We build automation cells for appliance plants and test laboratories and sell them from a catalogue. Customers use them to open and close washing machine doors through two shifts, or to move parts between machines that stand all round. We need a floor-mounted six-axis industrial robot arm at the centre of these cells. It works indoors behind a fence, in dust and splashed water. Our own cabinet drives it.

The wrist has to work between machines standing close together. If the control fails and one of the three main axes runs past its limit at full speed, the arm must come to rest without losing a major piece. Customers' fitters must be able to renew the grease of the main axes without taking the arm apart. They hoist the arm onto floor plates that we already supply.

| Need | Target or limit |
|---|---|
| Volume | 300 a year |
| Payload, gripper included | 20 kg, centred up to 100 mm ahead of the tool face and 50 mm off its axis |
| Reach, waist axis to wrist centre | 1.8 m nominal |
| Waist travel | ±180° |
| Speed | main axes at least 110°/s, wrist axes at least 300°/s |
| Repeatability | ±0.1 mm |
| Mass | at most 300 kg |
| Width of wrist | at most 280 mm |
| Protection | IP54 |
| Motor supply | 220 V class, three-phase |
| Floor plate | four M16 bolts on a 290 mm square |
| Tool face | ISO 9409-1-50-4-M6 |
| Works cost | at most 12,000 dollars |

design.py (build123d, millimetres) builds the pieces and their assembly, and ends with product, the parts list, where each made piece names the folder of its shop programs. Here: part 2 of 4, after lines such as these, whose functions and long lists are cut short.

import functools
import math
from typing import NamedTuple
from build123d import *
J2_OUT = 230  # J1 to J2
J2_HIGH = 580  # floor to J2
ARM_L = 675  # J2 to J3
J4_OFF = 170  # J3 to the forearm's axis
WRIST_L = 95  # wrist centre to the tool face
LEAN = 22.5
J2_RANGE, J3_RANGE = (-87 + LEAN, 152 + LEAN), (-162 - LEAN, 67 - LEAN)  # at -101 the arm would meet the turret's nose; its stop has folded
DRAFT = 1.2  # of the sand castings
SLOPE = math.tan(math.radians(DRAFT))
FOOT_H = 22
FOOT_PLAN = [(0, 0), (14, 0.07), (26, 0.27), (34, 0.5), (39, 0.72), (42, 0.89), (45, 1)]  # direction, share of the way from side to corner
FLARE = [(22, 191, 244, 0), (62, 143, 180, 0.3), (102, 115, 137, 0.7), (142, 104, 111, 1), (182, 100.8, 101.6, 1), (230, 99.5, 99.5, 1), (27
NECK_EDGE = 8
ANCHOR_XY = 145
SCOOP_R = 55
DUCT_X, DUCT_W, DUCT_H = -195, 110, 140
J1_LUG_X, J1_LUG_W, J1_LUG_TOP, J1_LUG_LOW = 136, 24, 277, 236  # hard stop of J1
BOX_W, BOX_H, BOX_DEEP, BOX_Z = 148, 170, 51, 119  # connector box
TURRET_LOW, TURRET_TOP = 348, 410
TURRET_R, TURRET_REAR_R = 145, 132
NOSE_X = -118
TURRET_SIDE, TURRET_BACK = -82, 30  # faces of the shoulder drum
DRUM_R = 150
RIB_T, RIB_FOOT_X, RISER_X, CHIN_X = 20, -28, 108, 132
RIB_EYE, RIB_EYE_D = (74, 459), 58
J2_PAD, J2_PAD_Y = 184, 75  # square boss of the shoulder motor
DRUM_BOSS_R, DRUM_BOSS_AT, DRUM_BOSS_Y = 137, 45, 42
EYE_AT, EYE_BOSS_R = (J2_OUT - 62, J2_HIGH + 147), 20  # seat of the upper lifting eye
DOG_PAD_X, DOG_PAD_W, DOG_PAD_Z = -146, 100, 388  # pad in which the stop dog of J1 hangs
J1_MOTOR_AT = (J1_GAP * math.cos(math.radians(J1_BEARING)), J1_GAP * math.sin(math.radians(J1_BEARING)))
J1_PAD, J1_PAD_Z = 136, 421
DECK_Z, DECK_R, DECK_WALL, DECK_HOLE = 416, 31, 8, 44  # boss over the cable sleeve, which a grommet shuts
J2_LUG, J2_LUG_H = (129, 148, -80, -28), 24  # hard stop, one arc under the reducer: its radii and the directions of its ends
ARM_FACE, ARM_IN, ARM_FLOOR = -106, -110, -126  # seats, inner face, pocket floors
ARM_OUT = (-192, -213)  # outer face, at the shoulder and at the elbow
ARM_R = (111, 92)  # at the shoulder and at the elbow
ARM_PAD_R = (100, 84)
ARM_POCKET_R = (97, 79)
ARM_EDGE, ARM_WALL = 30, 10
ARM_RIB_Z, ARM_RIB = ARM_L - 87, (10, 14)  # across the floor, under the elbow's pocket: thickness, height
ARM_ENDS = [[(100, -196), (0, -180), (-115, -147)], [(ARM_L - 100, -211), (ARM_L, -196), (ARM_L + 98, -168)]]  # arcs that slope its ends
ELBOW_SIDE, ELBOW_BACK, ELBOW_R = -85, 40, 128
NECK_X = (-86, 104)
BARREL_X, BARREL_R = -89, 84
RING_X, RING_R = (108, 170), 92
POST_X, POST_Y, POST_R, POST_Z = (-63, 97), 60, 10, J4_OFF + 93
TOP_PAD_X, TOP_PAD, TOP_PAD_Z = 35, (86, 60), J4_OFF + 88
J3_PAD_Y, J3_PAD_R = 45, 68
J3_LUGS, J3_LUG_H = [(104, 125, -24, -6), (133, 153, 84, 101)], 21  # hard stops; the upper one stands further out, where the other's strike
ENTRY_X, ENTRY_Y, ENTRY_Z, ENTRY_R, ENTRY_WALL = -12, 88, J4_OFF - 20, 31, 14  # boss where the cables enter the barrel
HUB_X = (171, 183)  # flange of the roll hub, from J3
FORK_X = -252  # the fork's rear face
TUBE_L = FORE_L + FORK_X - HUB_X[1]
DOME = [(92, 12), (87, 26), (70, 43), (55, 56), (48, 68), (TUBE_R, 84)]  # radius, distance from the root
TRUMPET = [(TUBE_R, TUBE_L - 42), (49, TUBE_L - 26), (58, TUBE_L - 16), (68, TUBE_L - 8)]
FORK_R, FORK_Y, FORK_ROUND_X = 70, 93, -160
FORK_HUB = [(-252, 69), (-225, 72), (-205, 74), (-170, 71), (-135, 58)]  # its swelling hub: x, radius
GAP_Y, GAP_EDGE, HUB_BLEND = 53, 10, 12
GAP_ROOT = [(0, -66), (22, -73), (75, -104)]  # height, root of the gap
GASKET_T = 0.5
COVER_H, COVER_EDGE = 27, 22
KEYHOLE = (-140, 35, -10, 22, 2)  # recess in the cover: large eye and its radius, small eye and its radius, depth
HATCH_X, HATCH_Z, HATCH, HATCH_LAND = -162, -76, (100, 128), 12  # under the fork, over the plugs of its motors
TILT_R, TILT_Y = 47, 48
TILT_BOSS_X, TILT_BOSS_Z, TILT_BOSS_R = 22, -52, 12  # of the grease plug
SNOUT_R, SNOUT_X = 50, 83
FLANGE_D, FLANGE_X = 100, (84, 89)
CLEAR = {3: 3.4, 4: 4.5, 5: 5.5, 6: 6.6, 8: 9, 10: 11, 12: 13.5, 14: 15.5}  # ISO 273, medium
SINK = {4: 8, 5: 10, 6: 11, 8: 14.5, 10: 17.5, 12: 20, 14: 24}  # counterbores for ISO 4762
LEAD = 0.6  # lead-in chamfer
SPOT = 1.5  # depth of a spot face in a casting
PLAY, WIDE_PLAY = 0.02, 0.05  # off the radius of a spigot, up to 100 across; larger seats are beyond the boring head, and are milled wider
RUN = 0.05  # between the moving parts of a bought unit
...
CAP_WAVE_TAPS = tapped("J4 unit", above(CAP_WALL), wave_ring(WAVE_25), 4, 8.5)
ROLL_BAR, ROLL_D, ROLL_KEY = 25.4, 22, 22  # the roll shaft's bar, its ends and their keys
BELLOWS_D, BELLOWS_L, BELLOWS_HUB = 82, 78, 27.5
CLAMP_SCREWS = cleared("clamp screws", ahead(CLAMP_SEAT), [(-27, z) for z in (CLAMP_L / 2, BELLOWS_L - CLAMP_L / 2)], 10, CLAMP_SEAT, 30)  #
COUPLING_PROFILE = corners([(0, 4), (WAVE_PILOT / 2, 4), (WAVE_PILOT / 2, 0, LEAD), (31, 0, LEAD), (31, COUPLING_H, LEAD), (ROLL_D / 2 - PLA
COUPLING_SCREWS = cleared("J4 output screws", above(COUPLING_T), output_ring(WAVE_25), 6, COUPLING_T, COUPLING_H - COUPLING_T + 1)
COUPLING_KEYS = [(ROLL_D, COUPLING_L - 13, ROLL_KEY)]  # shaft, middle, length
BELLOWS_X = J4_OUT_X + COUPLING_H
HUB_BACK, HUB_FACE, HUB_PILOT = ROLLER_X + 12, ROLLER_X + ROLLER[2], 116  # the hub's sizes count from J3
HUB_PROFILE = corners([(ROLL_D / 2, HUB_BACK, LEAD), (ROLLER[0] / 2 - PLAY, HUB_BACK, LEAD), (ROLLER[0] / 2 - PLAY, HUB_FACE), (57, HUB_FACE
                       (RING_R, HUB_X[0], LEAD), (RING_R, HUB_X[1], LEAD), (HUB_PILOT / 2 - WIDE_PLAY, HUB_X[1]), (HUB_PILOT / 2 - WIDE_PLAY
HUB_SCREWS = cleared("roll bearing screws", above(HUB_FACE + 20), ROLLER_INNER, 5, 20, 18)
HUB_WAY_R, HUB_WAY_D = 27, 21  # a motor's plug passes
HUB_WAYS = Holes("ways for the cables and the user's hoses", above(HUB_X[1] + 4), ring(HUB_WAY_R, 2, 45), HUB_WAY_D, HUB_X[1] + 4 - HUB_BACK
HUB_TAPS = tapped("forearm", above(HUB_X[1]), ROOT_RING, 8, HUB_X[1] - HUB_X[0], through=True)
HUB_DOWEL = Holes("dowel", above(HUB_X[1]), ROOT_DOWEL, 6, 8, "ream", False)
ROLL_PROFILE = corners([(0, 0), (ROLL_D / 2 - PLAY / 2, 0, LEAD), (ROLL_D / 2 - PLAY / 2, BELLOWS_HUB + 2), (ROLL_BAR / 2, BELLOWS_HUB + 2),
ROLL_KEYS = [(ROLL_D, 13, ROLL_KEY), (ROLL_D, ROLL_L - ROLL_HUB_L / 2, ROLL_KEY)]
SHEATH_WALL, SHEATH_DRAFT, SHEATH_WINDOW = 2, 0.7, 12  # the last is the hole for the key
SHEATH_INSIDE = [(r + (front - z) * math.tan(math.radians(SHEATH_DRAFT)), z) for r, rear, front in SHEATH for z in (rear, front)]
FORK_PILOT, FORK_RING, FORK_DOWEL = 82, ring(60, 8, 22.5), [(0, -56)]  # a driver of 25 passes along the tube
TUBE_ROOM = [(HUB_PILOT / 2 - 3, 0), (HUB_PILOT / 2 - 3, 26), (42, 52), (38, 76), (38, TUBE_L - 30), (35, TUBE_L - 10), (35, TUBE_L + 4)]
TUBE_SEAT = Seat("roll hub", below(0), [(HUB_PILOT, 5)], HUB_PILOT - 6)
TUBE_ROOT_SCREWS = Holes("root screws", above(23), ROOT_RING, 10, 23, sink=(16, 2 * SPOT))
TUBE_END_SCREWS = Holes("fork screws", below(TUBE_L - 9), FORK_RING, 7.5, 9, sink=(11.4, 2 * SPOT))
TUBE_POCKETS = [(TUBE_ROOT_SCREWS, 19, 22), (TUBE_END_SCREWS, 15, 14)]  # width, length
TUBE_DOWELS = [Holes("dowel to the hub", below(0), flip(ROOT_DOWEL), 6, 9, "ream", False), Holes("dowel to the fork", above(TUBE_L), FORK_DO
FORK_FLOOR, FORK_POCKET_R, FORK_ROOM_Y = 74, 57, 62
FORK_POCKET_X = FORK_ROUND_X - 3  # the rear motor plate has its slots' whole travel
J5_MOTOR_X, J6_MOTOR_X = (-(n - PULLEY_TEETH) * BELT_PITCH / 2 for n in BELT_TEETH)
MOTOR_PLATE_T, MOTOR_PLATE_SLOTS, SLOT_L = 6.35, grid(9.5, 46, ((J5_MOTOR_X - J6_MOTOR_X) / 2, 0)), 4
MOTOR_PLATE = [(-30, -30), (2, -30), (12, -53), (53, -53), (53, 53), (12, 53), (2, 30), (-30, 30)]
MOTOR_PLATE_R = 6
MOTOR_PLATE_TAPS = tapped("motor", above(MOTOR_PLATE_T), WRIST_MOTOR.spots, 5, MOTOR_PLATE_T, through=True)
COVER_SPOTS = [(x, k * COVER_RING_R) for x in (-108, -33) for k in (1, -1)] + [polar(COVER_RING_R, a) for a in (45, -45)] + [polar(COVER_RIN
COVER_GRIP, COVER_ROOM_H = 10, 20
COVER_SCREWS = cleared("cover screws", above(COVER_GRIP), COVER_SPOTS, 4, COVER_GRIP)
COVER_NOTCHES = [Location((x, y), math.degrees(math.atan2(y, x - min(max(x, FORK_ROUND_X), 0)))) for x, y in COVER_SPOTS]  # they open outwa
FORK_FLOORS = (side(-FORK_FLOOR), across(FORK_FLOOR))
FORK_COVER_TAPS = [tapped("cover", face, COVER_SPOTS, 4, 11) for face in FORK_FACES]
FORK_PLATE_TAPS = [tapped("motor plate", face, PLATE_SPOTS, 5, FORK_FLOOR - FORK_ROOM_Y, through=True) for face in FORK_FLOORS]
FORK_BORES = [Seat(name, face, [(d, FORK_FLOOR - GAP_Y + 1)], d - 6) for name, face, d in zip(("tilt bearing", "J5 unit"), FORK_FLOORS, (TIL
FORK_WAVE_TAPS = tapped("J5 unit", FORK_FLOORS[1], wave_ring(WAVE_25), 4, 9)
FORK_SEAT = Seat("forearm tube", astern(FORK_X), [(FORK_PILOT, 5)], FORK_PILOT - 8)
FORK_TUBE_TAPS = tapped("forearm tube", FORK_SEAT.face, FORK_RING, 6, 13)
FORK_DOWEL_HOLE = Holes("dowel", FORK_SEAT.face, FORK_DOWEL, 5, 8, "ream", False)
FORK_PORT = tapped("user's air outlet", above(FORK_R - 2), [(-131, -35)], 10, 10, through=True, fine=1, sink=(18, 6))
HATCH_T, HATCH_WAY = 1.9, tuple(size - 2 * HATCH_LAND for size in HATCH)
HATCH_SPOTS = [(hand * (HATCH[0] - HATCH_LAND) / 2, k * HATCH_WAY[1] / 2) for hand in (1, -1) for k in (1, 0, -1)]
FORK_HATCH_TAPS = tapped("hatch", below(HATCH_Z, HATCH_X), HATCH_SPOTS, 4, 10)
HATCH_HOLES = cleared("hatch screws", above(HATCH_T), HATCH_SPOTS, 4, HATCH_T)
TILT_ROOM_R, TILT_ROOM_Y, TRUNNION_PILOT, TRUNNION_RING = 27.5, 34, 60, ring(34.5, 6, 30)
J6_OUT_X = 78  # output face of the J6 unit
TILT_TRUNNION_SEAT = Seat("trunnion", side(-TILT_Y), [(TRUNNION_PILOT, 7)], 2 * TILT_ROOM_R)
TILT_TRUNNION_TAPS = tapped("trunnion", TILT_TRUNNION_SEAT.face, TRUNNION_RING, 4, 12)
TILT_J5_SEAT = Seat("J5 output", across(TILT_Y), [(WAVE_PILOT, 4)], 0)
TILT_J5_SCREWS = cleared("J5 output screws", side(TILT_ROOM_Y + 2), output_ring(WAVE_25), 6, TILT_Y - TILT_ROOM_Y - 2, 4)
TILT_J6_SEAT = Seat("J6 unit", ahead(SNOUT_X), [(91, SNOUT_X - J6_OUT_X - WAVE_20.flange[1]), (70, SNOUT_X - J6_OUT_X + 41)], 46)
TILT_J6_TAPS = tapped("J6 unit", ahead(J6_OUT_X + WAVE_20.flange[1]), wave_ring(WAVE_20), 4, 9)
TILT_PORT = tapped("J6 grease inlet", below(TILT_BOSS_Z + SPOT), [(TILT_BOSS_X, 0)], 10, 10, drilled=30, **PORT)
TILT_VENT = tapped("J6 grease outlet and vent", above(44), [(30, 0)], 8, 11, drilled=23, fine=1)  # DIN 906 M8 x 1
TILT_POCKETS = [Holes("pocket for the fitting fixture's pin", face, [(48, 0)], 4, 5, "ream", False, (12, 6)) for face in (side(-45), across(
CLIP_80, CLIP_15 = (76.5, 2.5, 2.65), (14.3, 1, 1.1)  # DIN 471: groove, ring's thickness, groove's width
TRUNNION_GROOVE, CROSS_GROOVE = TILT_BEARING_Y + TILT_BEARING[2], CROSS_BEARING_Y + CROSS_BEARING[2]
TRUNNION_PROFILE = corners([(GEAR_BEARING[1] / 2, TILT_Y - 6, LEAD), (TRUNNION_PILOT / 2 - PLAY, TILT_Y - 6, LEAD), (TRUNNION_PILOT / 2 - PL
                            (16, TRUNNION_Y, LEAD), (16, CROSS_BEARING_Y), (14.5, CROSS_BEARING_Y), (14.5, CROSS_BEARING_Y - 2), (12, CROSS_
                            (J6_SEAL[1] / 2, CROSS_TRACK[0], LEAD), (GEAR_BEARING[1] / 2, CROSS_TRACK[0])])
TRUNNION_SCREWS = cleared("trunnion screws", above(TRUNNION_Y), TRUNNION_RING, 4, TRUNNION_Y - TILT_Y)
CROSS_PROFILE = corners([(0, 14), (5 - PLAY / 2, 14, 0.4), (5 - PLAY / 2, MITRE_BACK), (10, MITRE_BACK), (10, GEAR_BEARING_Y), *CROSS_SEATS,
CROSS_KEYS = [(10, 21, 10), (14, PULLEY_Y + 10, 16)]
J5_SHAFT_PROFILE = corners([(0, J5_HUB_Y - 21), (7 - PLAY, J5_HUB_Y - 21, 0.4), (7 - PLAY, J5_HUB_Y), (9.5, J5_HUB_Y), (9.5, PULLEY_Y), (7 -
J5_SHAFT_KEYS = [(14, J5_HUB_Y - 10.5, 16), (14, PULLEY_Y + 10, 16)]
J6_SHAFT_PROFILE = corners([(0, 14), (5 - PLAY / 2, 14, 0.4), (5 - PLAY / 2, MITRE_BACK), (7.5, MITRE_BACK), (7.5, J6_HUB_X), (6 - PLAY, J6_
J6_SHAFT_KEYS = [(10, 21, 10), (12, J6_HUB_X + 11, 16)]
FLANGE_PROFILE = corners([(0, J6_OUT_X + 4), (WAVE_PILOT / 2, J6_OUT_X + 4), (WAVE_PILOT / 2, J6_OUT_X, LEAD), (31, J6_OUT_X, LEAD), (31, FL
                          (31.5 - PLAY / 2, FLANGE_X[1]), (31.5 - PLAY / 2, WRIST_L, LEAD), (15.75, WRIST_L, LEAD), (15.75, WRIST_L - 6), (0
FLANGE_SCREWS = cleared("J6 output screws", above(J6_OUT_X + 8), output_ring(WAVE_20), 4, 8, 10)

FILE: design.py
FLANGE_TAPS = tapped("tool screws", above(WRIST_L), ring(25, 4, 45), 6, WRIST_L - J6_OUT_X, through=True)
FLANGE_PIN = Holes("tool pin", above(WRIST_L), [(0, 25)], 6, 8, "ream", False)

# ================================================================ hard stops and zero pins
# J1: a dog hangs under the turret. The pedestal's lug swings it aside until its shoulder bears, 4.6 degrees past either limit.
# In a crash its slim shank bends at a force that the castings bear, its finger stays behind the lug, and it is replaced.
DOG_X, DOG_Z, DOG_T, DOG_L, DOG_SWING = -125, 364, 15.88, 120, 21  # middle, pivot, thickness, length, degrees
DOG_HEAD, DOG_SHOULDER, DOG_ROOT, DOG_FINGER = 17, 44, 12, 10  # half widths
DOG_ROOT_AT, DOG_FINGER_AT, DOG_SHANK_R = 42, 86, 8  # ends of the tapered shank below the pivot, and the radius at both
DOG_PIN_D, DOG_PIN_PRESS = 16, 0.03
DOG_PIN = Holes("pin of the dog", astern(DOG_PAD_X, DOG_Z), [(0, 0)], DOG_PIN_D - DOG_PIN_PRESS, 40, "ream", False, drilled=40)
DOG_PIN_TAP = tapped("puller", above(DOG_PIN.deep), [(0, 0)], 8, 12)
DOG_SLOT = (65, 17, DOG_Z + DOG_HEAD + 1 - TURRET_LOW)  # long, wide, deep

# J2 and J3: steel stops on cast strikers of the arm meet the lugs just past the controller's limits, with the whole of their noses
# Each is a sleeve of normalised mild steel. It bears the drive's peak torque; in a crash it folds at a force that lug and striker bear, and is replaced.
# Stretched, with 20 kg, at full speed and falling, arm and rotor bring 585 J to J2 and 155 J to J3; free fall over the overrun adds up to 81 J and 31 J. The shoulder's stop takes 690 J (30 kN over 23 mm), the elbow's 210 J (19 kN over 11 mm).
OVERRUN, LUG_DRAFT, LUG_EDGE = 4.5, 2, 1.5  # the first gives an overtravel cut 30 ms
STOP_BORE, STOP_NOSE, STOP_H = 14, 5, 10  # the last is the height of its root over the arm's face
STOP_COLLAR_D, STOP_COLLAR, STOP_SPIGOT = 18, 3, 4  # the seat on which it is bonded
STOP_SEAT_PROFILE = corners([(CLEAR[6] / 2, 0), (STOP_COLLAR_D / 2, 0), (STOP_COLLAR_D / 2, STOP_COLLAR), (STOP_BORE / 2 - WIDE_PLAY, STOP_COLLAR),
                             (STOP_BORE / 2 - WIDE_PLAY, STOP_COLLAR + STOP_SPIGOT, LEAD), (CLEAR[6] / 2, STOP_COLLAR + STOP_SPIGOT)])
STRIKER_H, STRIKER_EAR_H = 22, 24  # the last is where the zero pin passes
EAR_ENDS, EAR_SECTION = (133, 171), [(163, 6), (110, 44)]  # directions of the ear under the shoulder's striker; radius and thickness; its corner stands out beside the arm
J2_STRIKER_R, J3_STRIKER_R = 141, (117, 143)  # of the noses


class Stop(NamedTuple):
    """A crush sleeve with a closed nose; its open end lies on z = 0."""

    d: float
    nose: float  # diameter of the face that strikes
    free: float  # length that folds

    @property
    def long(self):
        return STOP_SPIGOT + self.free + STOP_NOSE

    @property
    def reach(self):
        return STOP_COLLAR + self.long

    @property
    def profile(self):
        floor = self.long - STOP_NOSE
        return corners([(STOP_BORE / 2, 0), (self.d / 2, 0), (self.d / 2, self.long, (self.d - self.nose) / 2), (0, self.long), (0, floor), (STOP_BORE / 2, floor)])


SHOULDER_STOP, ELBOW_STOP = Stop(18, 11, 38), Stop(17, 13, 18)


def striker_end(lug_end, turn, hand):
    """Direction, on the arm, in which a stop meets its lug, when the arm has turned so far from upright; hand 1 looks anticlockwise."""
    return (lug_end + turn - hand * OVERRUN) % 360


def stop_tap(stop, z, radius, angle, hand):
    """Square to the drafted end of a striker, which stands a stop's reach back."""
    lean = math.tan(math.radians(LUG_DRAFT))
    (x, up), (u, v), back = polar(radius, angle, (0, z)), polar(hand, angle + 90), stop.reach + STOP_H * lean
    return tapped("stop seat", Plane((x - u * back, ARM_IN + STOP_H, up - v * back), z_dir=(u, lean, v)), [(0, 0)], 6, 12)


J2_ENDS = [striker_end(J2_LUG[3], J2_RANGE[1] - LEAN, -1), striker_end(J2_LUG[2], J2_RANGE[0] - LEAN, 1)]
J3_ENDS = [striker_end(J3_LUGS[0][2], -J3_RANGE[1] - LEAN, 1), striker_end(J3_LUGS[1][3], -J3_RANGE[0] - LEAN, -1)]
J2_STRIKER, J3_STRIKERS = (135, 161, *J2_ENDS), [(109.5, 130, 186, J3_ENDS[0]), (134, 157, J3_ENDS[1], 306)]
ARM_STOP_TAPS = [stop_tap(SHOULDER_STOP, 0, J2_STRIKER_R, J2_ENDS[0], -1), stop_tap(SHOULDER_STOP, 0, J2_STRIKER_R, J2_ENDS[1], 1),
                 stop_tap(ELBOW_STOP, ARM_L, J3_STRIKER_R[0], J3_ENDS[0], 1), stop_tap(ELBOW_STOP, ARM_L, J3_STRIKER_R[1], J3_ENDS[1], -1)]

# Zeroing, with the arm upright and the forearm square to it: on J1 to J3 a pin of 5 passes through two holes in line; on J4 to J6 a two-pin gauge spans two holes of 3
J1_ZERO, J2_ZERO, J3_ZERO = (122, 0), polar(142, sum(J2_ENDS) / 2), polar(116, 208)


def zero_hole(face, spot, d=5, deep=8, through=False, **more):
    return Holes("zero pin", face, [spot], d, deep, "ream", through, **more)


PED_ZERO = zero_hole(above(J1_LUG_TOP), J1_ZERO, deep=25, through=True)
TURRET_ZEROS = [zero_hole(below(TURRET_LOW), J1_ZERO), zero_hole(TURRET_J2_SEAT.face, J2_ZERO)]
ARM_ZEROS = [zero_hole(side(ARM_IN - deep, 0, z), spot, deep=STRIKER_H + deep, through=True).from_behind() for z, spot, deep in ((0, J2_ZERO, STRIKER_EAR_H), (ARM_L, J3_ZERO, 0))]
ELBOW_ZEROS = [zero_hole(side(ELBOW_SIDE), J3_ZERO), zero_hole(below(J4_OFF - RING_R), (140, 0), 3, 4, drilled=4)]
HUB_ZERO = zero_hole(side(-RING_R), (0, sum(HUB_X) / 2), 3, 4, drilled=4)
FORK_ZERO = zero_hole(below(-FORK_R), (0, -68), 3, 4)
TILT_ZEROS = [zero_hole(below(-TILT_R), (0, -40), 3, 4), zero_hole(below(-SNOUT_R), (56, 0), 3, 4)]
FLANGE_ZERO = zero_hole(side(-FLANGE_D / 2), (0, sum(FLANGE_X) / 2), 3, 4, drilled=4)

# Each link that carries motors or their cables has its own earth screw, on bare metal
TURRET_EARTH_TAP = earth_tap(across(TURRET_BACK - SPOT, J2_OUT, J2_HIGH), (-128, 25))
ARM_EARTH_TAP = earth_tap(side(ARM_FLOOR + SPOT), polar(62, -32.5, (0, ARM_L)))._replace(deep=ARM_FACE - ARM_FLOOR - SPOT, through=True)
ELBOW_EARTH_TAP = earth_tap(across(ELBOW_BACK - SPOT), (-60, -64))
HUB_EARTH_TAP = earth_tap(above(HUB_X[1] + 4), polar(HUB_WAY_R, 135))._replace(sink=None)

# ================================================================ outer bodies of the links
def bowed_square(z, half, diagonal, soft):
    """A square with bowed sides, as one smooth curve; soft rounds its corners off."""
    quarter = FOOT_PLAN + [(90 - a, share) for a, share in FOOT_PLAN[-2:0:-1]]
    spots = [(q + a, (1 - soft) * share + soft * math.sin(math.radians(2 * a)) ** 2) for q in (0, 90, 180, 270) for a, share in quarter]
    return Wire([Edge.make_spline([Vector(*polar(half + (diagonal - half) * share, a), z) for a, share in spots], periodic=True, parameters=[*(a for a, _ in spots), 360])])


def tangent(point, centre, radius, hand):
    """Where a line from the point touches the circle."""
    far = math.dist(point, centre)
    return polar(radius, math.degrees(math.atan2(point[1] - centre[1], point[0] - centre[0]) + hand * math.acos(radius / far)), centre)


def stop_lugs(face, high, *arcs, back=0):
    """Cast arcs round a reducer; each has two radii and the directions of its ends, from which it may stand back."""
    with BuildPart() as lugs:
        for inner, outer, first, last in arcs:
            with BuildSketch(face) as plan:
                Circle(outer)
                Circle(inner, mode=Mode.SUBTRACT)
                Polygon((0, 0), polar(2 * outer, first), polar(2 * outer, last), align=None, mode=Mode.INTERSECT)
                if back:
                    with Locations(Rot(0, 0, first), Rot(0, 0, last)):
                        Rectangle(2 * outer, 2 * back, align=(Align.MIN, Align.CENTER), mode=Mode.SUBTRACT)
                fillet(plan.vertices(), LUG_EDGE)
            extrude(amount=high, taper=LUG_DRAFT)
    return lugs.part


def waist_lug():
    """Its flanks lean as the dog does when it bears."""
    half, drop = J1_LUG_W / 2, 18
    wide = half + drop * math.tan(math.radians(DOG_SWING))
    with BuildPart() as lug:
        with BuildSketch(ahead(90)):
            Polygon((-wide, J1_LUG_LOW), (wide, J1_LUG_LOW), (wide, J1_LUG_TOP - drop), (half, J1_LUG_TOP), (-half, J1_LUG_TOP), (-wide, J1_LUG_TOP - drop), align=None)
        extrude(amount=J1_LUG_X - 90)
        split(bisect_by=Plane((90, 0, J1_LUG_LOW), z_dir=(-0.55, 0, 1)))
    return lug.part


@functools.cache
def pedestal_body():
    z, half, diagonal, soft = FLARE[0]
    with BuildPart() as body:
        add(Solid.make_loft([bowed_square(*row) for row in FLARE]))
        fillet(body.edges().sort_by(Axis.Z)[-1], NECK_EDGE)
        add(Solid.make_loft([bowed_square(0, half + 0.6, diagonal + 0.6, soft), bowed_square(*FLARE[0])], ruled=True))
        with BuildSketch(above(FOOT_H + SPOT)):  # scoops over the anchor bolts
            with GridLocations(2 * ANCHOR_XY + 100, 2 * ANCHOR_XY + 100, 2, 2):
                RectangleRounded(100 + 2 * SCOOP_R, 100 + 2 * SCOOP_R, SCOOP_R)
        extrude(amount=120, taper=-2, mode=Mode.SUBTRACT)
        with BuildSketch(Plane.YZ.offset(DUCT_X)) as duct:  # cable duct to the connector box
            Polygon((-DUCT_W / 2 - 3, 0), (DUCT_W / 2 + 3, 0), (DUCT_W / 2, DUCT_H), (-DUCT_W / 2, DUCT_H), align=None)
            fillet(duct.vertices().group_by(Axis.Y)[-1], 14)
        extrude(amount=115)
        add(waist_lug())
    return body.part


def shoulder_outline(rear):
    """The drum and its riser, from the side; rear is the foot of the rear edge."""
    hub = (J2_OUT, J2_HIGH)
    chin = (CHIN_X, TURRET_LOW + 3)
    with BuildSketch() as outline:
        with BuildLine():
            top, low = tangent(rear, hub, DRUM_R, -1), tangent(chin, hub, DRUM_R, 1)
            Polyline(top, rear, (rear[0], chin[1]), chin, low)
            ThreePointArc(low, polar(DRUM_R, 45, hub), top)
        make_face()
    return outline.sketch


def turret_plinth(low, top):
    """The round base with its nose and the lobe of the waist motor; its top falls away from the parting."""
    mx, my = J1_MOTOR_AT
    with BuildPart() as plinth:
        with BuildSketch(above(low)) as plan:  # near half
            with BuildLine():
                Polyline((NOSE_X - 2, -58), (NOSE_X, -TURRET_R), (0, -TURRET_R))
                RadiusArc((0, -TURRET_R), (TURRET_R, 0), -TURRET_R)
                Line((TURRET_R, 0), (-TURRET_REAR_R, 0))
                RadiusArc((-TURRET_REAR_R, 0), (NOSE_X - 2, -58), -TURRET_REAR_R)
            make_face()
            fillet([v for v in plan.vertices() if v.X < -1 and v.Y < -1], 6)
        extrude(amount=top - low + 10)
        split(bisect_by=Plane((0, 0, top), z_dir=(0, SLOPE, -1)))
        fillet([e for e in plinth.faces().sort_by(Axis.Z)[-1].edges() if e.center().Y < -1], 4)
        with BuildPart():  # far half
            with BuildSketch(above(low)):
                with BuildLine():
                    Line((-TURRET_REAR_R, 0), (TURRET_R, 0))
                    ThreePointArc((TURRET_R, 0), (6, TURRET_REAR_R), (-TURRET_REAR_R, 0))
                make_face()
            extrude(amount=top - low + 10)
            split(bisect_by=Plane((0, 0, top), z_dir=(0, -SLOPE, -1)))
        with BuildSketch(above(low)) as lobe:
            rear, front, half = my - J1_PAD / 2, my + J1_PAD / 2, J1_PAD / 2
            Polygon((mx - half, rear), (mx + half, rear), (mx + half - 3, front), (mx - half + 3, front), align=None)
            fillet(lobe.vertices().group_by(Axis.Y)[-1], 12)
        extrude(amount=J1_PAD_Z - low)
    return plinth.part


def dog_pad():
    with BuildPart() as pad:
        with BuildSketch(side(0, DOG_PAD_X, DOG_PAD_Z)) as section:
            Rectangle(46, DOG_PAD_Z - TURRET_LOW + 5, align=(Align.MIN, Align.MAX))
            fillet(section.vertices().group_by(Axis.X)[0].sort_by(Axis.Y)[-1], 8)
        extrude(amount=DOG_PAD_W / 2, both=True, taper=DRAFT)
        split(bisect_by=above(TURRET_LOW))
    return pad.part


@functools.cache
def turret_body():
    with BuildPart() as body:
        with BuildSketch(side(0)):
            add(shoulder_outline((RIB_FOOT_X, TURRET_TOP - 2)))
        outline = body.pending_faces[0]
        extrude(amount=-TURRET_SIDE, taper=DRAFT)
        extrude(outline, amount=TURRET_BACK, dir=(0, 1, 0), taper=DRAFT)
        add(turret_bay(), mode=Mode.SUBTRACT)
        add(turret_plinth(TURRET_LOW, TURRET_TOP))
        with BuildSketch(across(TURRET_BACK - 1, J2_OUT, J2_HIGH)):
            RectangleRounded(J2_PAD, J2_PAD, 16)
        extrude(amount=J2_PAD_Y - TURRET_BACK + 1, taper=2)
        with BuildSketch(side(DRUM_BOSS_Y, *polar(DRUM_BOSS_R, DRUM_BOSS_AT, (J2_OUT, J2_HIGH)))):
            Circle(17)
        extrude(amount=DRUM_BOSS_Y, taper=-DRAFT)
        with BuildSketch(above(EYE_AT[1], EYE_AT[0])):
            Circle(EYE_BOSS_R)
        extrude(amount=-30)
        with BuildSketch(above(DECK_Z)):
            Circle(DECK_R)
        extrude(amount=-DECK_WALL)
        add(dog_pad())
        add(stop_lugs(TURRET_J2_SEAT.face, J2_LUG_H, J2_LUG))
    return body.part


def turret_bay():
    """The room behind the rib, where the cables leave J1."""
    with BuildPart() as bay:
        with BuildSketch(side(TURRET_SIDE + RIB_T)):
            Polygon((-60, TURRET_TOP - 20), (RISER_X, TURRET_TOP - 20), (RISER_X, J2_HIGH + 80), (-60, J2_HIGH + 80), align=None)
            with Locations((J2_OUT, J2_HIGH)):
                Circle(DRUM_R - 4, mode=Mode.SUBTRACT)
        extrude(amount=-120)
        with BuildSketch(side(TURRET_SIDE - 5, *RIB_EYE)):
            Circle(RIB_EYE_D / 2)
        extrude(amount=-RIB_T - 10)
    return bay.part


def striker_ear():
    """It carries the shoulder's striker, and thickens toward the arm."""
    (rim, _), (_, root) = EAR_SECTION
    with BuildPart() as ear:
        add(stop_lugs(side(ARM_IN), root, (95, J2_STRIKER[1], *EAR_ENDS)))
        add(revolved([(0, -1), (rim, -1), *EAR_SECTION, (0, root + 1)], side(ARM_IN)), mode=Mode.INTERSECT)
    return ear.part


@functools.cache
def arm_body():
    (r2, r3), lean = ARM_R, math.degrees(math.asin((ARM_R[0] - ARM_R[1]) / ARM_L))
    with BuildPart() as body:
        with BuildSketch(side(ARM_IN)):
            with BuildLine():
                a, b, c, d = polar(r2, lean), polar(r3, lean, (0, ARM_L)), polar(r3, 180 - lean, (0, ARM_L)), polar(r2, 180 - lean)
                Line(a, b)
                ThreePointArc(b, (0, ARM_L + r3), c)
                Line(c, d)
                ThreePointArc(d, (0, -r2), a)
            make_face()
        extrude(amount=120, taper=DRAFT)
        split(bisect_by=Plane((0, ARM_OUT[0], 0), z_dir=(0, ARM_L, ARM_OUT[0] - ARM_OUT[1])))
        fillet(body.faces().sort_by(Axis.Y)[0].edges(), ARM_EDGE)
        for arc in ARM_ENDS:  # both ends slope away
            with BuildSketch(Plane.YZ):
                with BuildLine():
                    spots = [(y, z) for z, y in arc]
                    ThreePointArc(*spots)
                    Polyline(spots[2], (ARM_OUT[1] - 10, spots[2][1]), (ARM_OUT[1] - 10, spots[0][1]), spots[0])
                make_face()
            extrude(amount=130, both=True, mode=Mode.SUBTRACT)
        for z, r in zip((0, ARM_L), ARM_PAD_R):  # seats of the reducers
            add(revolved([(0, -1), (r + 1, -1), (r, ARM_FACE - ARM_IN), (0, ARM_FACE - ARM_IN)], across(ARM_IN, 0, z)))
        add(striker_ear())
        for z, arcs, stop in ((0, [J2_STRIKER], SHOULDER_STOP), (ARM_L, J3_STRIKERS, ELBOW_STOP)):
            add(stop_lugs(across(ARM_IN, 0, z), STRIKER_H, *((inner, outer, -last, -first) for inner, outer, first, last in arcs), back=stop.reach))
    return body.part


@functools.cache
def elbow_body():
    with BuildPart() as body:
        with BuildSketch(side(0)) as outline:
            Circle(ELBOW_R)
            Polygon((NECK_X[0], 0), (NECK_X[1], 0), (NECK_X[1], J4_OFF), (NECK_X[0], J4_OFF), align=None)
            fillet([v for v in outline.vertices() if 50 < v.Y < ELBOW_R], 10)
        extrude(amount=-ELBOW_SIDE, taper=DRAFT)
        split(bisect_by=Plane((0, ELBOW_SIDE, J4_OFF - 14), z_dir=(0, 10, -1)))  # the side runs out into the barrel
        with BuildSketch(side(0)):
            Polygon((NECK_X[0], 0), (NECK_X[1], 0), (NECK_X[1], J4_OFF), (NECK_X[0], J4_OFF), align=None)
        extrude(amount=ELBOW_BACK, dir=(0, 1, 0), taper=DRAFT)
        add(revolved([(0, 0), (ELBOW_R, 0), (J3_PAD_R + 4, ELBOW_BACK - 4), (J3_PAD_R, J3_PAD_Y), (0, J3_PAD_Y)], across(0)))
        add(revolved([(0, BARREL_X), (BARREL_R, BARREL_X), (BARREL_R, RING_X[0] - 2), (RING_R, RING_X[0]), (RING_R, RING_X[1]), (0, RING_X[1])], ahead(0, J4_OFF)))
        add(elbow_bosses())
        add(revolved([(0, 50), (ENTRY_R + 2, 50), (ENTRY_R, ENTRY_Y), (0, ENTRY_Y)], across(0, ENTRY_X, ENTRY_Z)))
        fillet(body.edges(Select.NEW), 3)
        add(stop_lugs(side(ELBOW_SIDE), J3_LUG_H, *J3_LUGS))
    return body.part

def elbow_bosses(stock=0):
    """Four posts on two ribs and a pad, for the user's valves and hoses."""
    with BuildPart() as bosses:
        with BuildSketch(above(J4_OFF + 20)):
            for x in POST_X:
                with Locations((x, -POST_Y), (x, POST_Y)):
                    Circle(POST_R)
                Polygon((x - POST_R + 0.1, -POST_Y), (x + POST_R - 0.1, -POST_Y), (x + POST_R + 1.5, 0), (x + POST_R - 0.1, POST_Y), (x - POST_R + 0.1, POST_Y), (x - POST_R - 1.5, 0), align=None)
        extrude(amount=POST_Z + stock - J4_OFF - 20)
        with BuildSketch(above(J4_OFF + 70)):
            x, (long, wide) = TOP_PAD_X, (v / 2 for v in TOP_PAD)
            Polygon((x - long, -wide), (x + long, -wide), (x + long + 1, 0), (x + long, wide), (x - long, wide), (x - long - 1, 0), align=None)
        extrude(amount=TOP_PAD_Z + stock - J4_OFF - 70)
    return bosses.part


@functools.cache
def forearm_body():
    with BuildPart() as body:
        with BuildSketch(Plane.XZ):
            with BuildLine():
                Polyline(TRUMPET[-1], (TRUMPET[-1][0], TUBE_L), (0, TUBE_L), (0, 0), (DOME[0][0], 0), DOME[0])
                Spline(*DOME, tangents=((0, 1), (0, 1)))
                Line(DOME[-1], TRUMPET[0])
                Spline(*TRUMPET, tangents=((0, 1), (1, 1)))
            make_face()
        revolve(axis=Axis.Z)
        add(revolved(corners([(0, TUBE_L), (FORK_PILOT / 2 - PLAY, TUBE_L), (FORK_PILOT / 2 - PLAY, TUBE_L + 4, LEAD), (0, TUBE_L + 4)])))
    return body.part


def stadium(radius, rear=FORK_ROUND_X):
    """The outline of the fork and its covers."""
    with BuildSketch() as outline:
        with Locations((rear / 2, 0)):
            SlotCenterToCenter(-rear, 2 * radius)
    return outline.sketch


def on_fork_skin(edge):
    return all(abs(math.hypot(p.X - min(max(p.X, FORK_ROUND_X), 0), p.Z) - FORK_R) < 0.01 for p in edge.positions([0, 0.3, 0.5, 1]))


@functools.cache
def fork_body():
    with BuildPart() as body:
        with BuildSketch(side(0)):
            add(stadium(FORK_R))
        extrude(amount=FORK_Y, both=True)
        with BuildPart(mode=Mode.SUBTRACT):  # the gap, which opens up and down to clear the flange
            for z, root in [(-z, x) for z, x in GAP_ROOT[:0:-1]] + GAP_ROOT:
                with BuildSketch(above(z)):
                    with Locations(((root + 100) / 2, 0)):
                        RectangleRounded(100 - root, 2 * (GAP_Y + abs(z) * SLOPE), 5)
            loft(ruled=True)
        fillet([e for e in body.edges() if on_fork_skin(e) and abs(e.center().Y) < GAP_Y + 2], GAP_EDGE)
        with BuildSketch(Plane.XY):  # hub toward the forearm
            with BuildLine():
                Polyline(FORK_HUB[-1], (FORK_HUB[-1][0], 0), (FORK_X, 0), FORK_HUB[0])
                Spline(*FORK_HUB)
            make_face()
        revolve(axis=Axis.X)
        fillet([e for e in body.edges().filter_by(GeomType.BSPLINE) if on_fork_skin(e) and e.center().X < FORK_HUB[-1][0]], HUB_BLEND)
        with BuildSketch(above(HATCH_Z, HATCH_X)):
            RectangleRounded(*HATCH, HATCH_LAND)
        extrude(amount=40, taper=-DRAFT)
    return body.part


@functools.cache
def cover_body():
    """Its joint face lies on z = 0."""
    big_x, big_r, small_x, small_r, deep = KEYHOLE
    with BuildPart() as body:
        with BuildSketch():
            add(stadium(FORK_R))
        extrude(amount=COVER_H, taper=DRAFT)
        fillet(body.faces().sort_by(Axis.Z)[-1].edges(), COVER_EDGE)
        with BuildSketch(above(COVER_H - deep)) as keyhole:
            with Locations((big_x, 0)):
                Circle(big_r)
            with Locations(((big_x + small_x) / 2, 0)):
                SlotCenterToCenter(small_x - big_x, 2 * small_r)
            fillet([v for v in keyhole.vertices() if big_x + 10 < v.X < big_x + big_r and abs(v.Y) > 1], 30)
        extrude(amount=deep + 1, taper=-25, mode=Mode.SUBTRACT)
    return body.part


@functools.cache
def tilt_body():
    with BuildPart() as body:
        add(revolved([(0, -TILT_Y), (TILT_R, -TILT_Y), (TILT_R, TILT_Y), (0, TILT_Y)], across(0)))
        add(revolved([(0, 10), (42, 10), (46, 44), (SNOUT_R, 51), (SNOUT_R, SNOUT_X), (0, SNOUT_X)], ahead(0)))
        with BuildSketch(above(TILT_BOSS_Z, TILT_BOSS_X)):
            Circle(TILT_BOSS_R)
        extrude(amount=25, taper=-3)
    return body.part


# ================================================================ the rooms that cores leave in the castings
def bored(wall, plane=Plane.XY, ease=0):
    """The room inside a wall of (radius, height) corners; ease rounds those between its ends."""
    with BuildPart() as room:
        with BuildSketch(Plane(plane.origin, x_dir=plane.x_dir, z_dir=-plane.y_dir)) as section:
            Polygon((0, wall[0][1]), *wall, (0, wall[-1][1]), align=None)
            if ease:
                fillet([v for v in section.vertices() if any(math.dist((v.X, v.Y), spot) < 0.01 for spot in wall[1:-1])], ease)
        revolve(axis=Axis(plane.origin, plane.z_dir))
    return room.part


@functools.cache
def pedestal_room():
    with BuildPart() as room:
        add(bored(PED_ROOM, ease=6))
        with BuildSketch(ahead(DUCT_X, DUCT_Z)):
            RectangleRounded(*DUCT_WAY, 12)
        extrude(amount=120)
    return room.part


@functools.cache
def turret_room():
    with BuildPart() as room:
        add(bored([(J1_CHAMBER_R, TURRET_LOW - 1), (J1_CHAMBER_R, J1_CHAMBER_Z), (TURRET_SEAL_SEAT.cored / 2, J1_CHAMBER_Z), (TURRET_SEAL_SEAT.cored / 2, DECK_Z + 1)], ease=4))
        add(bored([(37, J1_GEAR_Z - 2.5), (37, J1_PAD_Z)], above(0, *J1_MOTOR_AT)))
        add(bored(J2_ROOM, across(0, J2_OUT, J2_HIGH), 5))
        with BuildSketch(side(TURRET_SIDE + RIB_T)) as pocket:  # hollows the riser, from the far side
            Polygon(*RISER_POCKET, align=None)
            fillet(pocket.vertices(), 5)
        extrude(amount=TURRET_SIDE + RIB_T - TURRET_BACK - 1)
    return room.part


@functools.cache
def arm_room():
    with BuildPart() as room:
        for z, r, out in zip((0, ARM_L), ARM_POCKET_R, ARM_OUT):
            with BuildSketch(Plane.XY.offset(z)) as section:
                with Locations((0, (ARM_FLOOR + out + ARM_WALL) / 2)):
                    Rectangle(2 * r - 2, ARM_FLOOR - out - ARM_WALL)
                fillet(section.vertices().group_by(Axis.Y)[0], ARM_EDGE - ARM_WALL)
                fillet(section.vertices().group_by(Axis.Y)[-1], 4)
        loft(ruled=True)
        for z, r in zip((0, ARM_L), ARM_POCKET_R):  # the open pockets over the screws
            add(revolved([(0, 0), (r, 0), (r + 3, 110), (0, 110)], side(ARM_FLOOR, 0, z)))
        with BuildSketch(side(ARM_FLOOR, 0, ARM_RIB_Z)):
            Rectangle(2 * ARM_R[0], ARM_RIB[0])
        extrude(amount=ARM_RIB[1], taper=5, mode=Mode.SUBTRACT)
    return room.part


@functools.cache
def elbow_room():
    with BuildPart() as room:
        with BuildSketch(side(ELBOW_SIDE + 18)) as neck:
            Polygon((NECK_X[0] + 16, 60), (NECK_X[1] - 16, 60), (NECK_X[1] - 16, J4_OFF), (NECK_X[0] + 16, J4_OFF), align=None)
            Circle(106, mode=Mode.SUBTRACT)
        extrude(amount=-(ELBOW_BACK - 14 - ELBOW_SIDE - 18))
        add(bored(BARREL_ROOM, ahead(0, J4_OFF), 3))
        add(bored(J3_ROOM, across(0), 4))
        add(bored([(26, 50), (26, ENTRY_Y - ENTRY_WALL), (20, ENTRY_Y - ENTRY_WALL), (20, ENTRY_Y)], across(0, ENTRY_X, ENTRY_Z)))  # with a flat for the grommet's barb
    return room.part


def screw_pockets(holes, wide, long):
    """They open outward; their floors leave stock for the seats."""
    with BuildPart() as pockets:
        with BuildSketch(holes.face.offset(SPOT)):
            with Locations(*(Location((x, y), math.degrees(math.atan2(y, x))) for x, y in holes.spots)):
                SlotCenterPoint((wide / 4, 0), (0, 0), wide)
        extrude(amount=long)
    return pockets.part


@functools.cache
def fork_room():
    wall, front = FORK_R - 11, J5_MOTOR_X + WRIST_MOTOR.frame / 2 + 2.5
    with BuildPart() as room:
        with BuildSketch(side(0)):  # the motors' room
            with BuildLine():
                Polyline((FORK_ROUND_X, wall), (-104, wall), (front, 24), (front, -24), (-104, -wall), (FORK_ROUND_X, -wall))
                ThreePointArc((FORK_ROUND_X, -wall), (FORK_ROUND_X - wall, 0), (FORK_ROUND_X, wall))
            make_face()
        extrude(amount=FORK_ROOM_Y, both=True)
        with BuildSketch(side(0)):  # windows that pass the motors and their sockets
            with Locations(((J5_MOTOR_X + J6_MOTOR_X) / 2 - 1, 0)):
                RectangleRounded(J5_MOTOR_X - J6_MOTOR_X + WRIST_MOTOR.frame + 6, WRIST_MOTOR.frame + 4, 7)
            with Locations((J5_MOTOR_X - 1, -24), (J6_MOTOR_X - 1, -24)):
                RectangleRounded(WRIST_MOTOR.socket[0] + 7, 41, 3)
        extrude(amount=FORK_FLOOR + 4, both=True)
        with BuildSketch(above(HATCH_Z, HATCH_X)):
            RectangleRounded(*HATCH_WAY, 10)
        extrude(amount=46)
        add(bored([(37, FORK_X), (37, FORK_X + 10), (58, FORK_X + 30), (60, FORK_X + 42), (50, FORK_ROUND_X - 10)], ahead(0), 8))
    return room.part


@functools.cache
def cover_room():
    with BuildPart() as room:
        with BuildSketch():
            add(stadium(FORK_POCKET_R))
        extrude(amount=COVER_ROOM_H, taper=2)
        fillet(room.faces().sort_by(Axis.Z)[-1].edges(), 8)
    return room.part


@functools.cache
def tilt_room():
    with BuildPart() as room:
        add(bored([(TILT_ROOM_R, -TILT_Y), (TILT_ROOM_R, TILT_ROOM_Y)], across(0)))
        add(bored([(23, 0), (23, J6_OUT_X - 38), (32, J6_OUT_X - 38), (32, J6_OUT_X - 13), (42.5, J6_OUT_X - 13), (42.5, SNOUT_X)], ahead(0), 3))
    return room.part


@functools.cache
def box_body():
    """Its back lies on z = 0."""
    with BuildPart() as body:
        with BuildSketch(above(BOX_DEEP)):
            RectangleRounded(BOX_W, BOX_H, 8)
        extrude(amount=-BOX_DEEP, taper=DRAFT)
    return body.part


@functools.cache
def box_room():
    with BuildPart() as room:
        with BuildSketch(above(BOX_DEEP)):
            add(box_mouth())
        extrude(amount=BOX_FLOOR - BOX_DEEP, taper=1.6)
        fillet(room.faces().sort_by(Axis.Z)[0].edges(), 2)
        for taps in (BOX_BOARD_TAPS, BOX_EARTH_TAP):  # posts keep these holes blind
            with BuildSketch(above(BOX_POST_Z + SPOT)):
                with Locations(*taps.spots):
                    Circle(taps.sink[0] / 2 + 2.5)
            extrude(amount=-BOX_POST_Z, taper=-3, mode=Mode.SUBTRACT)
        with BuildSketch(above(BOX_FLOOR)):
            with Locations((0, DUCT_Z - BOX_Z)):
                RectangleRounded(DUCT_WAY[0] + 1, DUCT_WAY[1] + 1, 12)
        extrude(amount=-BOX_FLOOR, taper=2)
    return room.part


def box_mouth():
    with BuildSketch() as mouth:
        Rectangle(BOX_W - 2 * BOX_WALL, BOX_H - 2 * BOX_WALL)
        with Locations(*grid(BOX_W / 2 - BOX_WALL, BOX_H / 2 - BOX_WALL)):
            Rectangle(2 * BOX_BOSS, 2 * BOX_BOSS, mode=Mode.SUBTRACT)
        fillet(mouth.vertices(), 4)
    return mouth.sketch


# ================================================================ castings
def make_pedestal():
    with BuildPart() as pedestal:
        add(pedestal_body())
        add(pedestal_room(), mode=Mode.SUBTRACT)
        cut(PED_SEAT, PED_COVER_SEAT, J1_CARRIER_SCREWS, PED_ANCHORS, PED_DOWELS, PED_COVER_TAPS, PED_BOX_TAPS, PED_ZERO, PED_OUTLET, PED_GREASE_WAY, PED_DRAIN, PED_CLIP_TAP)
    return pedestal.part


def make_connector_box():
    with BuildPart() as box:
        add(box_body())
        add(box_room(), mode=Mode.SUBTRACT)
        cut(BOX_FIXING, BOX_BOARD_TAPS, BOX_EARTH_TAP, BOX_RIM_TAPS)
    return box.part


def make_turret():
    with BuildPart() as turret:
        add(turret_body())
        add(turret_room(), mode=Mode.SUBTRACT)
        cut(TURRET_J1_SEAT, TURRET_SEAL_SEAT, TURRET_J1_MOTOR, TURRET_J2_SEAT, TURRET_J2_MOTOR)
        with BuildSketch(above(TURRET_LOW, DOG_X)):
            SlotOverall(*DOG_SLOT[:2], rotation=90)
        extrude(amount=DOG_SLOT[2], mode=Mode.SUBTRACT)
        cut(TURRET_J1_TAPS, TURRET_J1_MOTOR_TAPS, TURRET_J1_PORTS, TURRET_EYE_TAP, TURRET_TOP_EYE_TAP, TURRET_NOSE_TAPS, DOG_PIN)
        cut(TURRET_J2_TAPS, TURRET_J2_MOTOR_TAPS, TURRET_J2_PORTS, TURRET_GAUGE_TAP, TURRET_CLIP_TAPS, TURRET_EARTH_TAP, *TURRET_ZEROS)
    return turret.part


def make_upper_arm():
    with BuildPart() as arm:
        add(arm_body())
        add(arm_room(), mode=Mode.SUBTRACT)
        cut(*ARM_SEATS, *ARM_WAY_SEATS)
        cut(*ARM_SCREWS, ARM_DOWEL_HOLES, ARM_OUTLETS, *ARM_USER_TAPS, *ARM_STOP_TAPS, ARM_EARTH_TAP, *ARM_ZEROS)
        with BuildSketch(*ARM_SLOTS):
            SlotOverall(ARM_SLOT_L, ARM_SLOT_W)
        extrude(amount=-ARM_SLOT_DEEP, mode=Mode.SUBTRACT)
        chamfer(arm.edges(Select.LAST).group_by(Axis.Y)[-1], LEAD)
    return arm.part


def make_elbow_housing():
    with BuildPart() as elbow:
        add(elbow_body())
        add(elbow_room(), mode=Mode.SUBTRACT)
        cut(ELBOW_J3_SEAT, ELBOW_J3_MOTOR, ELBOW_ROLLER_SEAT, ELBOW_CAP_SEAT, ELBOW_ENTRY)
        cut(ELBOW_J3_TAPS, ELBOW_J3_MOTOR_TAPS, ELBOW_J3_PORTS, ELBOW_ROLLER_TAPS, ELBOW_CAP_TAPS, ELBOW_POST_TAPS, ELBOW_PAD_TAPS)
        cut(ELBOW_SIDE_TAPS, ELBOW_GAUGE_TAP, ELBOW_CLIP_TAP, ELBOW_EARTH_TAP, ELBOW_ROLLER_PORT, *ELBOW_ZEROS)
    return elbow.part


def make_forearm_tube():
    with BuildPart() as tube:
        add(forearm_body())
        add(bored(TUBE_ROOM, ease=20), mode=Mode.SUBTRACT)
        for pockets in TUBE_POCKETS:
            add(screw_pockets(*pockets), mode=Mode.SUBTRACT)
        cut(TUBE_SEAT, TUBE_ROOT_SCREWS, TUBE_END_SCREWS, *TUBE_DOWELS)
    return tube.part


def make_wrist_fork():
    with BuildPart() as fork:
        add(fork_body())
        add(fork_room(), mode=Mode.SUBTRACT)
        for floor in FORK_FLOORS:  # a belt's pocket in each side
            with BuildSketch(floor):
                add(stadium(FORK_POCKET_R, FORK_POCKET_X))
            extrude(amount=FORK_Y - FORK_FLOOR, mode=Mode.SUBTRACT)
        cut(*FORK_BORES, FORK_SEAT)
        cut(*FORK_COVER_TAPS, *FORK_PLATE_TAPS, FORK_WAVE_TAPS, FORK_TUBE_TAPS, FORK_DOWEL_HOLE, FORK_PORT, FORK_HATCH_TAPS, FORK_ZERO)
    return fork.part


def make_wrist_cover():
    with BuildPart() as cover:
        add(cover_body())
        add(cover_room(), mode=Mode.SUBTRACT)
        with BuildSketch(COVER_SCREWS.face):
            with Locations(*COVER_NOTCHES):
                SlotCenterPoint((SINK[4], 0), (0, 0), SINK[4])
        extrude(amount=COVER_H, mode=Mode.SUBTRACT)
        cut(COVER_SCREWS)
    return cover.part


def make_tilt_housing():
    with BuildPart() as housing:
        add(tilt_body())
        add(tilt_room(), mode=Mode.SUBTRACT)
        cut(TILT_TRUNNION_SEAT, TILT_J5_SEAT, TILT_J6_SEAT)
        cut(TILT_TRUNNION_TAPS, TILT_J5_SCREWS, TILT_J6_TAPS, TILT_PORT, TILT_VENT, *TILT_POCKETS, *TILT_ZEROS)
    return housing.part


# ================================================================ turned pieces
def tooth_gaps(teeth, low, high):
    """What a hob takes out: involute gaps of 20 degrees; a tooth stands on +x."""
    pitch_r, pressure = MODULE * teeth / 2, math.radians(20)
    base, root, tip = pitch_r * math.cos(pressure), pitch_r - 1.25 * MODULE, pitch_r + 1.2 * MODULE

    def half_gap(r):
        a = math.acos(min(base / r, 1))
        return math.degrees((math.pi * MODULE / 2 + BACKLASH) / (2 * pitch_r) + math.tan(a) - a - math.tan(pressure) + pressure)

    radii = [root + 0.6 + (tip - root - 0.6) * k / 5 for k in range(6)]
    left, right = ([polar(r, hand * half_gap(r)) for r in radii] for hand in (1, -1))
    with BuildSketch() as gap:
        with BuildLine():
            Spline(*left)
            Spline(*right)
            Line(left[-1], right[-1])
            Polyline(left[0], (root, left[0][1] - 0.4), (root, right[0][1] + 0.4), right[0])
        make_face()
    with BuildPart() as gaps:
        with BuildSketch(above(low)):
            with PolarLocations(0, teeth, 180 / teeth):
                add(gap.sketch)
        extrude(amount=high - low)
    return gaps.part


def make_centre_gear():
    with BuildPart() as gear:
        add(revolved(GEAR_PROFILE))
        add(tooth_gaps(WHEEL_TEETH, 0, GEAR_FACE), mode=Mode.SUBTRACT)
        cut(GEAR_SCREWS)
    return gear.part

def make_waist_pinion():
    with BuildPart() as pinion:
        add(revolved(PINION_PROFILE))
        add(tooth_gaps(PINION_TEETH, 0, GEAR_FACE + 1), mode=Mode.SUBTRACT)
        add(keyway(WAIST_MOTOR.shaft[0], 0, PINION_L), mode=Mode.SUBTRACT)
        cut(PINION_SET)
    return pinion.part


def make_cable_sleeve():
    with BuildPart() as sleeve:
        add(revolved(SLEEVE_PROFILE))
    return sleeve.part


def make_stop(stop):
    with BuildPart() as sleeve:
        add(revolved(stop.profile))
    return sleeve.part


def make_stop_seat():
    with BuildPart() as seat:
        add(revolved(STOP_SEAT_PROFILE))
    return seat.part


def make_rear_cap():
    with BuildPart() as cap:
        add(revolved(CAP_PROFILE))
        cut(CAP_SCREWS, CAP_MOTOR_TAPS, CAP_WAVE_TAPS)
    return cap.part


def make_roll_coupling():
    with BuildPart() as coupling:
        add(keyed_shaft(COUPLING_PROFILE, COUPLING_KEYS))
        cut(COUPLING_SCREWS)
    return coupling.part


def make_roll_hub():
    with BuildPart() as hub:
        add(revolved(HUB_PROFILE))
        add(keyway(ROLL_D, HUB_BACK, HUB_X[1] + 4), mode=Mode.SUBTRACT)
        cut(HUB_SCREWS, HUB_WAYS, HUB_TAPS, HUB_DOWEL, HUB_EARTH_TAP, HUB_ZERO)
    return hub.part


def groove(clip, z):
    """A circlip's groove, from z up."""
    return revolved([(clip[0] / 2, z), (clip[0], z), (clip[0], z + clip[2]), (clip[0] / 2, z + clip[2])])


def keyed_shaft(profile, keys, *grooves):
    with BuildPart() as shaft:
        add(revolved(profile))
        add([*(key_body(d, long, key_face(d, z)) for d, z, long in keys), *grooves], mode=Mode.SUBTRACT)
    return shaft.part


def make_roll_shaft():
    return keyed_shaft(ROLL_PROFILE, ROLL_KEYS)


def make_cross_shaft():
    return keyed_shaft(CROSS_PROFILE, CROSS_KEYS, groove(CLIP_15, CROSS_GROOVE))


def make_j5_input_shaft():
    return keyed_shaft(J5_SHAFT_PROFILE, J5_SHAFT_KEYS)


def make_j6_input_shaft():
    return keyed_shaft(J6_SHAFT_PROFILE, J6_SHAFT_KEYS)


def make_trunnion():
    with BuildPart() as trunnion:
        add(revolved(TRUNNION_PROFILE))
        add(groove(CLIP_80, TRUNNION_GROOVE), mode=Mode.SUBTRACT)
        cut(TRUNNION_SCREWS)
    return trunnion.part


def make_tool_flange():
    with BuildPart() as flange:
        add(revolved(FLANGE_PROFILE))
        cut(FLANGE_SCREWS, FLANGE_TAPS, FLANGE_PIN, FLANGE_ZERO)
    return flange.part


# ================================================================ moulded piece
def sheath_body():
    return bored([(r + SHEATH_WALL, z + SHEATH_WALL / 2 * (0 < k < len(SHEATH_INSIDE) - 1)) for k, (r, z) in enumerate(SHEATH_INSIDE)], ease=6)


def sheath_room():
    return bored(SHEATH_INSIDE, ease=4)


def sheath_window():
    with BuildPart() as window:
        with BuildSketch(ahead(0, BELLOWS_X)):
            with Locations(CLAMP_SCREWS.spots[1]):
                Circle(SHEATH_WINDOW / 2)
        extrude(amount=BELLOWS_D)
    return window.part


def make_shaft_sheath():
    with BuildPart() as sheath:
        add(sheath_body())
        add(sheath_room(), mode=Mode.SUBTRACT)
        add(sheath_window(), mode=Mode.SUBTRACT)
    return sheath.part


# ================================================================ flat pieces
def make_connector_plate():
    with BuildPart() as plate:
        with BuildSketch():
            RectangleRounded(BOX_W, BOX_H, 8)
            with Locations(*SOCKET_AT):
                RectangleRounded(*SOCKET_CUT, 2, mode=Mode.SUBTRACT)
        extrude(amount=PLATE_T)
        cut(PLATE_HOLES, PLATE_TAPS)
    return plate.part


def make_stop_dog():
    """It hangs from the origin. Each shoulder lies flat under the turret at the end of a swing."""
    drop, swing = DOG_Z - TURRET_LOW, math.radians(DOG_SWING)
    neck, tip = ((x, -drop / math.cos(swing) - x * math.tan(swing)) for x in (DOG_HEAD, DOG_SHOULDER * math.cos(swing) - drop * math.sin(swing)))
    half = [(DOG_FINGER, -DOG_L), (DOG_FINGER, -DOG_FINGER_AT), (DOG_ROOT, -DOG_ROOT_AT), (tip[0], tip[1] - 10), tip, neck, (DOG_HEAD, DOG_HEAD)]
    with BuildPart() as dog:
        with BuildSketch() as outline:
            Polygon(*half, *((-x, y) for x, y in half[::-1]), align=None)
            shank = outline.vertices().filter_by_position(Axis.Y, -DOG_FINGER_AT, -DOG_ROOT_AT)
            fillet(outline.vertices().filter_by_position(Axis.Y, -DOG_L, 0) - shank, 2)
            fillet(outline.vertices().filter_by_position(Axis.Y, -DOG_FINGER_AT, -DOG_ROOT_AT), DOG_SHANK_R)
            fillet(outline.vertices().group_by(Axis.Y)[-1], DOG_HEAD - 1)
            Circle(DOG_PIN_D / 2 + 0.15, mode=Mode.SUBTRACT)
        extrude(amount=DOG_T)
    return dog.part


def make_wrist_hatch():
    with BuildPart() as hatch:
        with BuildSketch():
            RectangleRounded(*HATCH, HATCH_LAND)
        extrude(amount=HATCH_T)
        cut(HATCH_HOLES)
    return hatch.part


def make_hatch_gasket():
    with BuildPart() as gasket:
        with BuildSketch():
            RectangleRounded(*HATCH, HATCH_LAND)
            RectangleRounded(*HATCH_WAY, 10, mode=Mode.SUBTRACT)
            with Locations(*HATCH_SPOTS):
                Circle(CLEAR[4] / 2, mode=Mode.SUBTRACT)
        extrude(amount=GASKET_T)
    return gasket.part


def make_floor_cover():
    with BuildPart() as cover:
        with BuildSketch():
            Circle(FLOOR_COVER_D / 2)
        extrude(amount=FLOOR_COVER_T)
        cut(FLOOR_COVER_HOLES)
    return cover.part


def make_floor_gasket():
    with BuildPart() as gasket:
        with BuildSketch():
            Circle(FLOOR_COVER_D / 2)
            Circle(PED_ROOM[0][0], mode=Mode.SUBTRACT)
            with Locations(*FLOOR_COVER_RING):
                Circle(CLEAR[5] / 2, mode=Mode.SUBTRACT)
        extrude(amount=GASKET_T)
    return gasket.part


def make_motor_plate():
    with BuildPart() as plate:
        with BuildSketch() as outline:
            Polygon(*MOTOR_PLATE, align=None)
            fillet(outline.vertices(), MOTOR_PLATE_R)
            Circle(WRIST_MOTOR.pilot[0] / 2 + 0.15, mode=Mode.SUBTRACT)
            with Locations(*MOTOR_PLATE_SLOTS):  # slots tension the belt
                SlotCenterToCenter(SLOT_L, CLEAR[5], mode=Mode.SUBTRACT)
        extrude(amount=MOTOR_PLATE_T)
        cut(MOTOR_PLATE_TAPS)
    return plate.part


def make_cover_gasket():
    with BuildPart() as gasket:
        with BuildSketch():
            add(stadium(FORK_R - 2))
            add(stadium(FORK_POCKET_R), mode=Mode.SUBTRACT)
            with Locations(*COVER_SPOTS):
                Circle(CLEAR[4] / 2, mode=Mode.SUBTRACT)
        extrude(amount=GASKET_T)
    return gasket.part


def make_box_gasket():
    with BuildPart() as gasket:
        with BuildSketch():
            RectangleRounded(BOX_W, BOX_H, 8)
            add(box_mouth(), mode=Mode.SUBTRACT)
            with Locations(*PLATE_SCREWS):
                Circle(CLEAR[5] / 2, mode=Mode.SUBTRACT)
        extrude(amount=GASKET_T)
    return gasket.part


def make_duct_gasket():
    with BuildPart() as gasket:
        with BuildSketch():
            with Locations((0, DUCT_H - BOX_Z)):
                RectangleRounded(DUCT_W, DUCT_H - BOX_Z + BOX_H / 2, 14, align=(Align.CENTER, Align.MAX))
            with Locations((0, DUCT_Z - BOX_Z)):
                RectangleRounded(DUCT_WAY[0] + 1, DUCT_WAY[1] + 1, 12, mode=Mode.SUBTRACT)
            with Locations(*BOX_SCREWS):
                Circle(CLEAR[6] / 2, mode=Mode.SUBTRACT)
        extrude(amount=GASKET_T)
    return gasket.part


def make_connector_gasket():
    with BuildPart() as gasket:
        with BuildSketch():
            RectangleRounded(*SOCKET_FOOT, 4)
            RectangleRounded(*SOCKET_CUT, 2, mode=Mode.SUBTRACT)
            with GridLocations(*SOCKET_HOLES, 2, 2):
                Circle(CLEAR[4] / 2, mode=Mode.SUBTRACT)
        extrude(amount=GASKET_T)
    return gasket.part


def make_battery_board():
    with BuildPart() as board:
        with BuildSketch():
            Rectangle(*BOARD)
            with GridLocations(0, BOARD_SPAN, 1, 2):
                Circle(1.6, mode=Mode.SUBTRACT)
            with Locations(CELL_AT):
                with Locations(*CELL_HOLES):
                    Circle(1.32, mode=Mode.SUBTRACT)
        extrude(amount=BOARD_T)
    return board.part


# ================================================================ bought: motors
def motor_section(servo, low, high, room, socket=None):
    """A length of the fluted housing, with its room inside."""
    with BuildPart() as section:
        with BuildSketch(above(low)):
            Rectangle(servo.frame, servo.frame)
            with Locations(*grid(servo.frame / 2, servo.frame / 2)):
                Circle(servo.notch, mode=Mode.SUBTRACT)
        extrude(amount=high - low)
        add(bored(room), mode=Mode.SUBTRACT)
        if socket:
            add(motor_socket(servo, socket))
    return section.part


def motor_socket(servo, z):
    wide, long, high = servo.socket
    with BuildPart() as socket:
        with BuildSketch(across(servo.frame / 2 - 3, 0, z)):
            RectangleRounded(wide, long, long / 5)
        extrude(amount=high + 3)
    return socket.part


def make_motor_stator(servo):
    shaft, rotor = servo.shaft[0] / 2 + 1, servo.frame / 4
    with BuildPart() as stator:
        add(motor_section(servo, servo.flange, servo.stator, [(rotor + 0.5, servo.flange + 6), (rotor + 0.5, servo.stator)], servo.sockets[0]))
        with BuildSketch():
            RectangleRounded(servo.frame, servo.frame, servo.frame / 10)
            with Locations(*servo.spots):
                Circle(CLEAR[servo.screw] / 2, mode=Mode.SUBTRACT)
        extrude(amount=servo.flange)
        add(bored(corners([(0, -servo.pilot[1]), (servo.pilot[0] / 2, -servo.pilot[1], LEAD), (servo.pilot[0] / 2, 0)])[1:]))
        add(bored([(shaft + RUN, -servo.pilot[1]), (shaft + RUN, servo.flange + 6)]), mode=Mode.SUBTRACT)  # front bearing
    return stator.part


def make_motor_brake(servo):
    shaft, disc, low = servo.shaft[0] / 2 + 1 + RUN, servo.frame / 4 + 0.5, servo.stator
    room = [(shaft, low), (shaft, low + 10), (disc, low + 10), (disc, low + 14.2), (shaft, low + 14.2), (shaft, servo.brake)]
    return motor_section(servo, low, servo.brake, room, servo.sockets[1] if servo.sockets[1] < servo.brake else None)
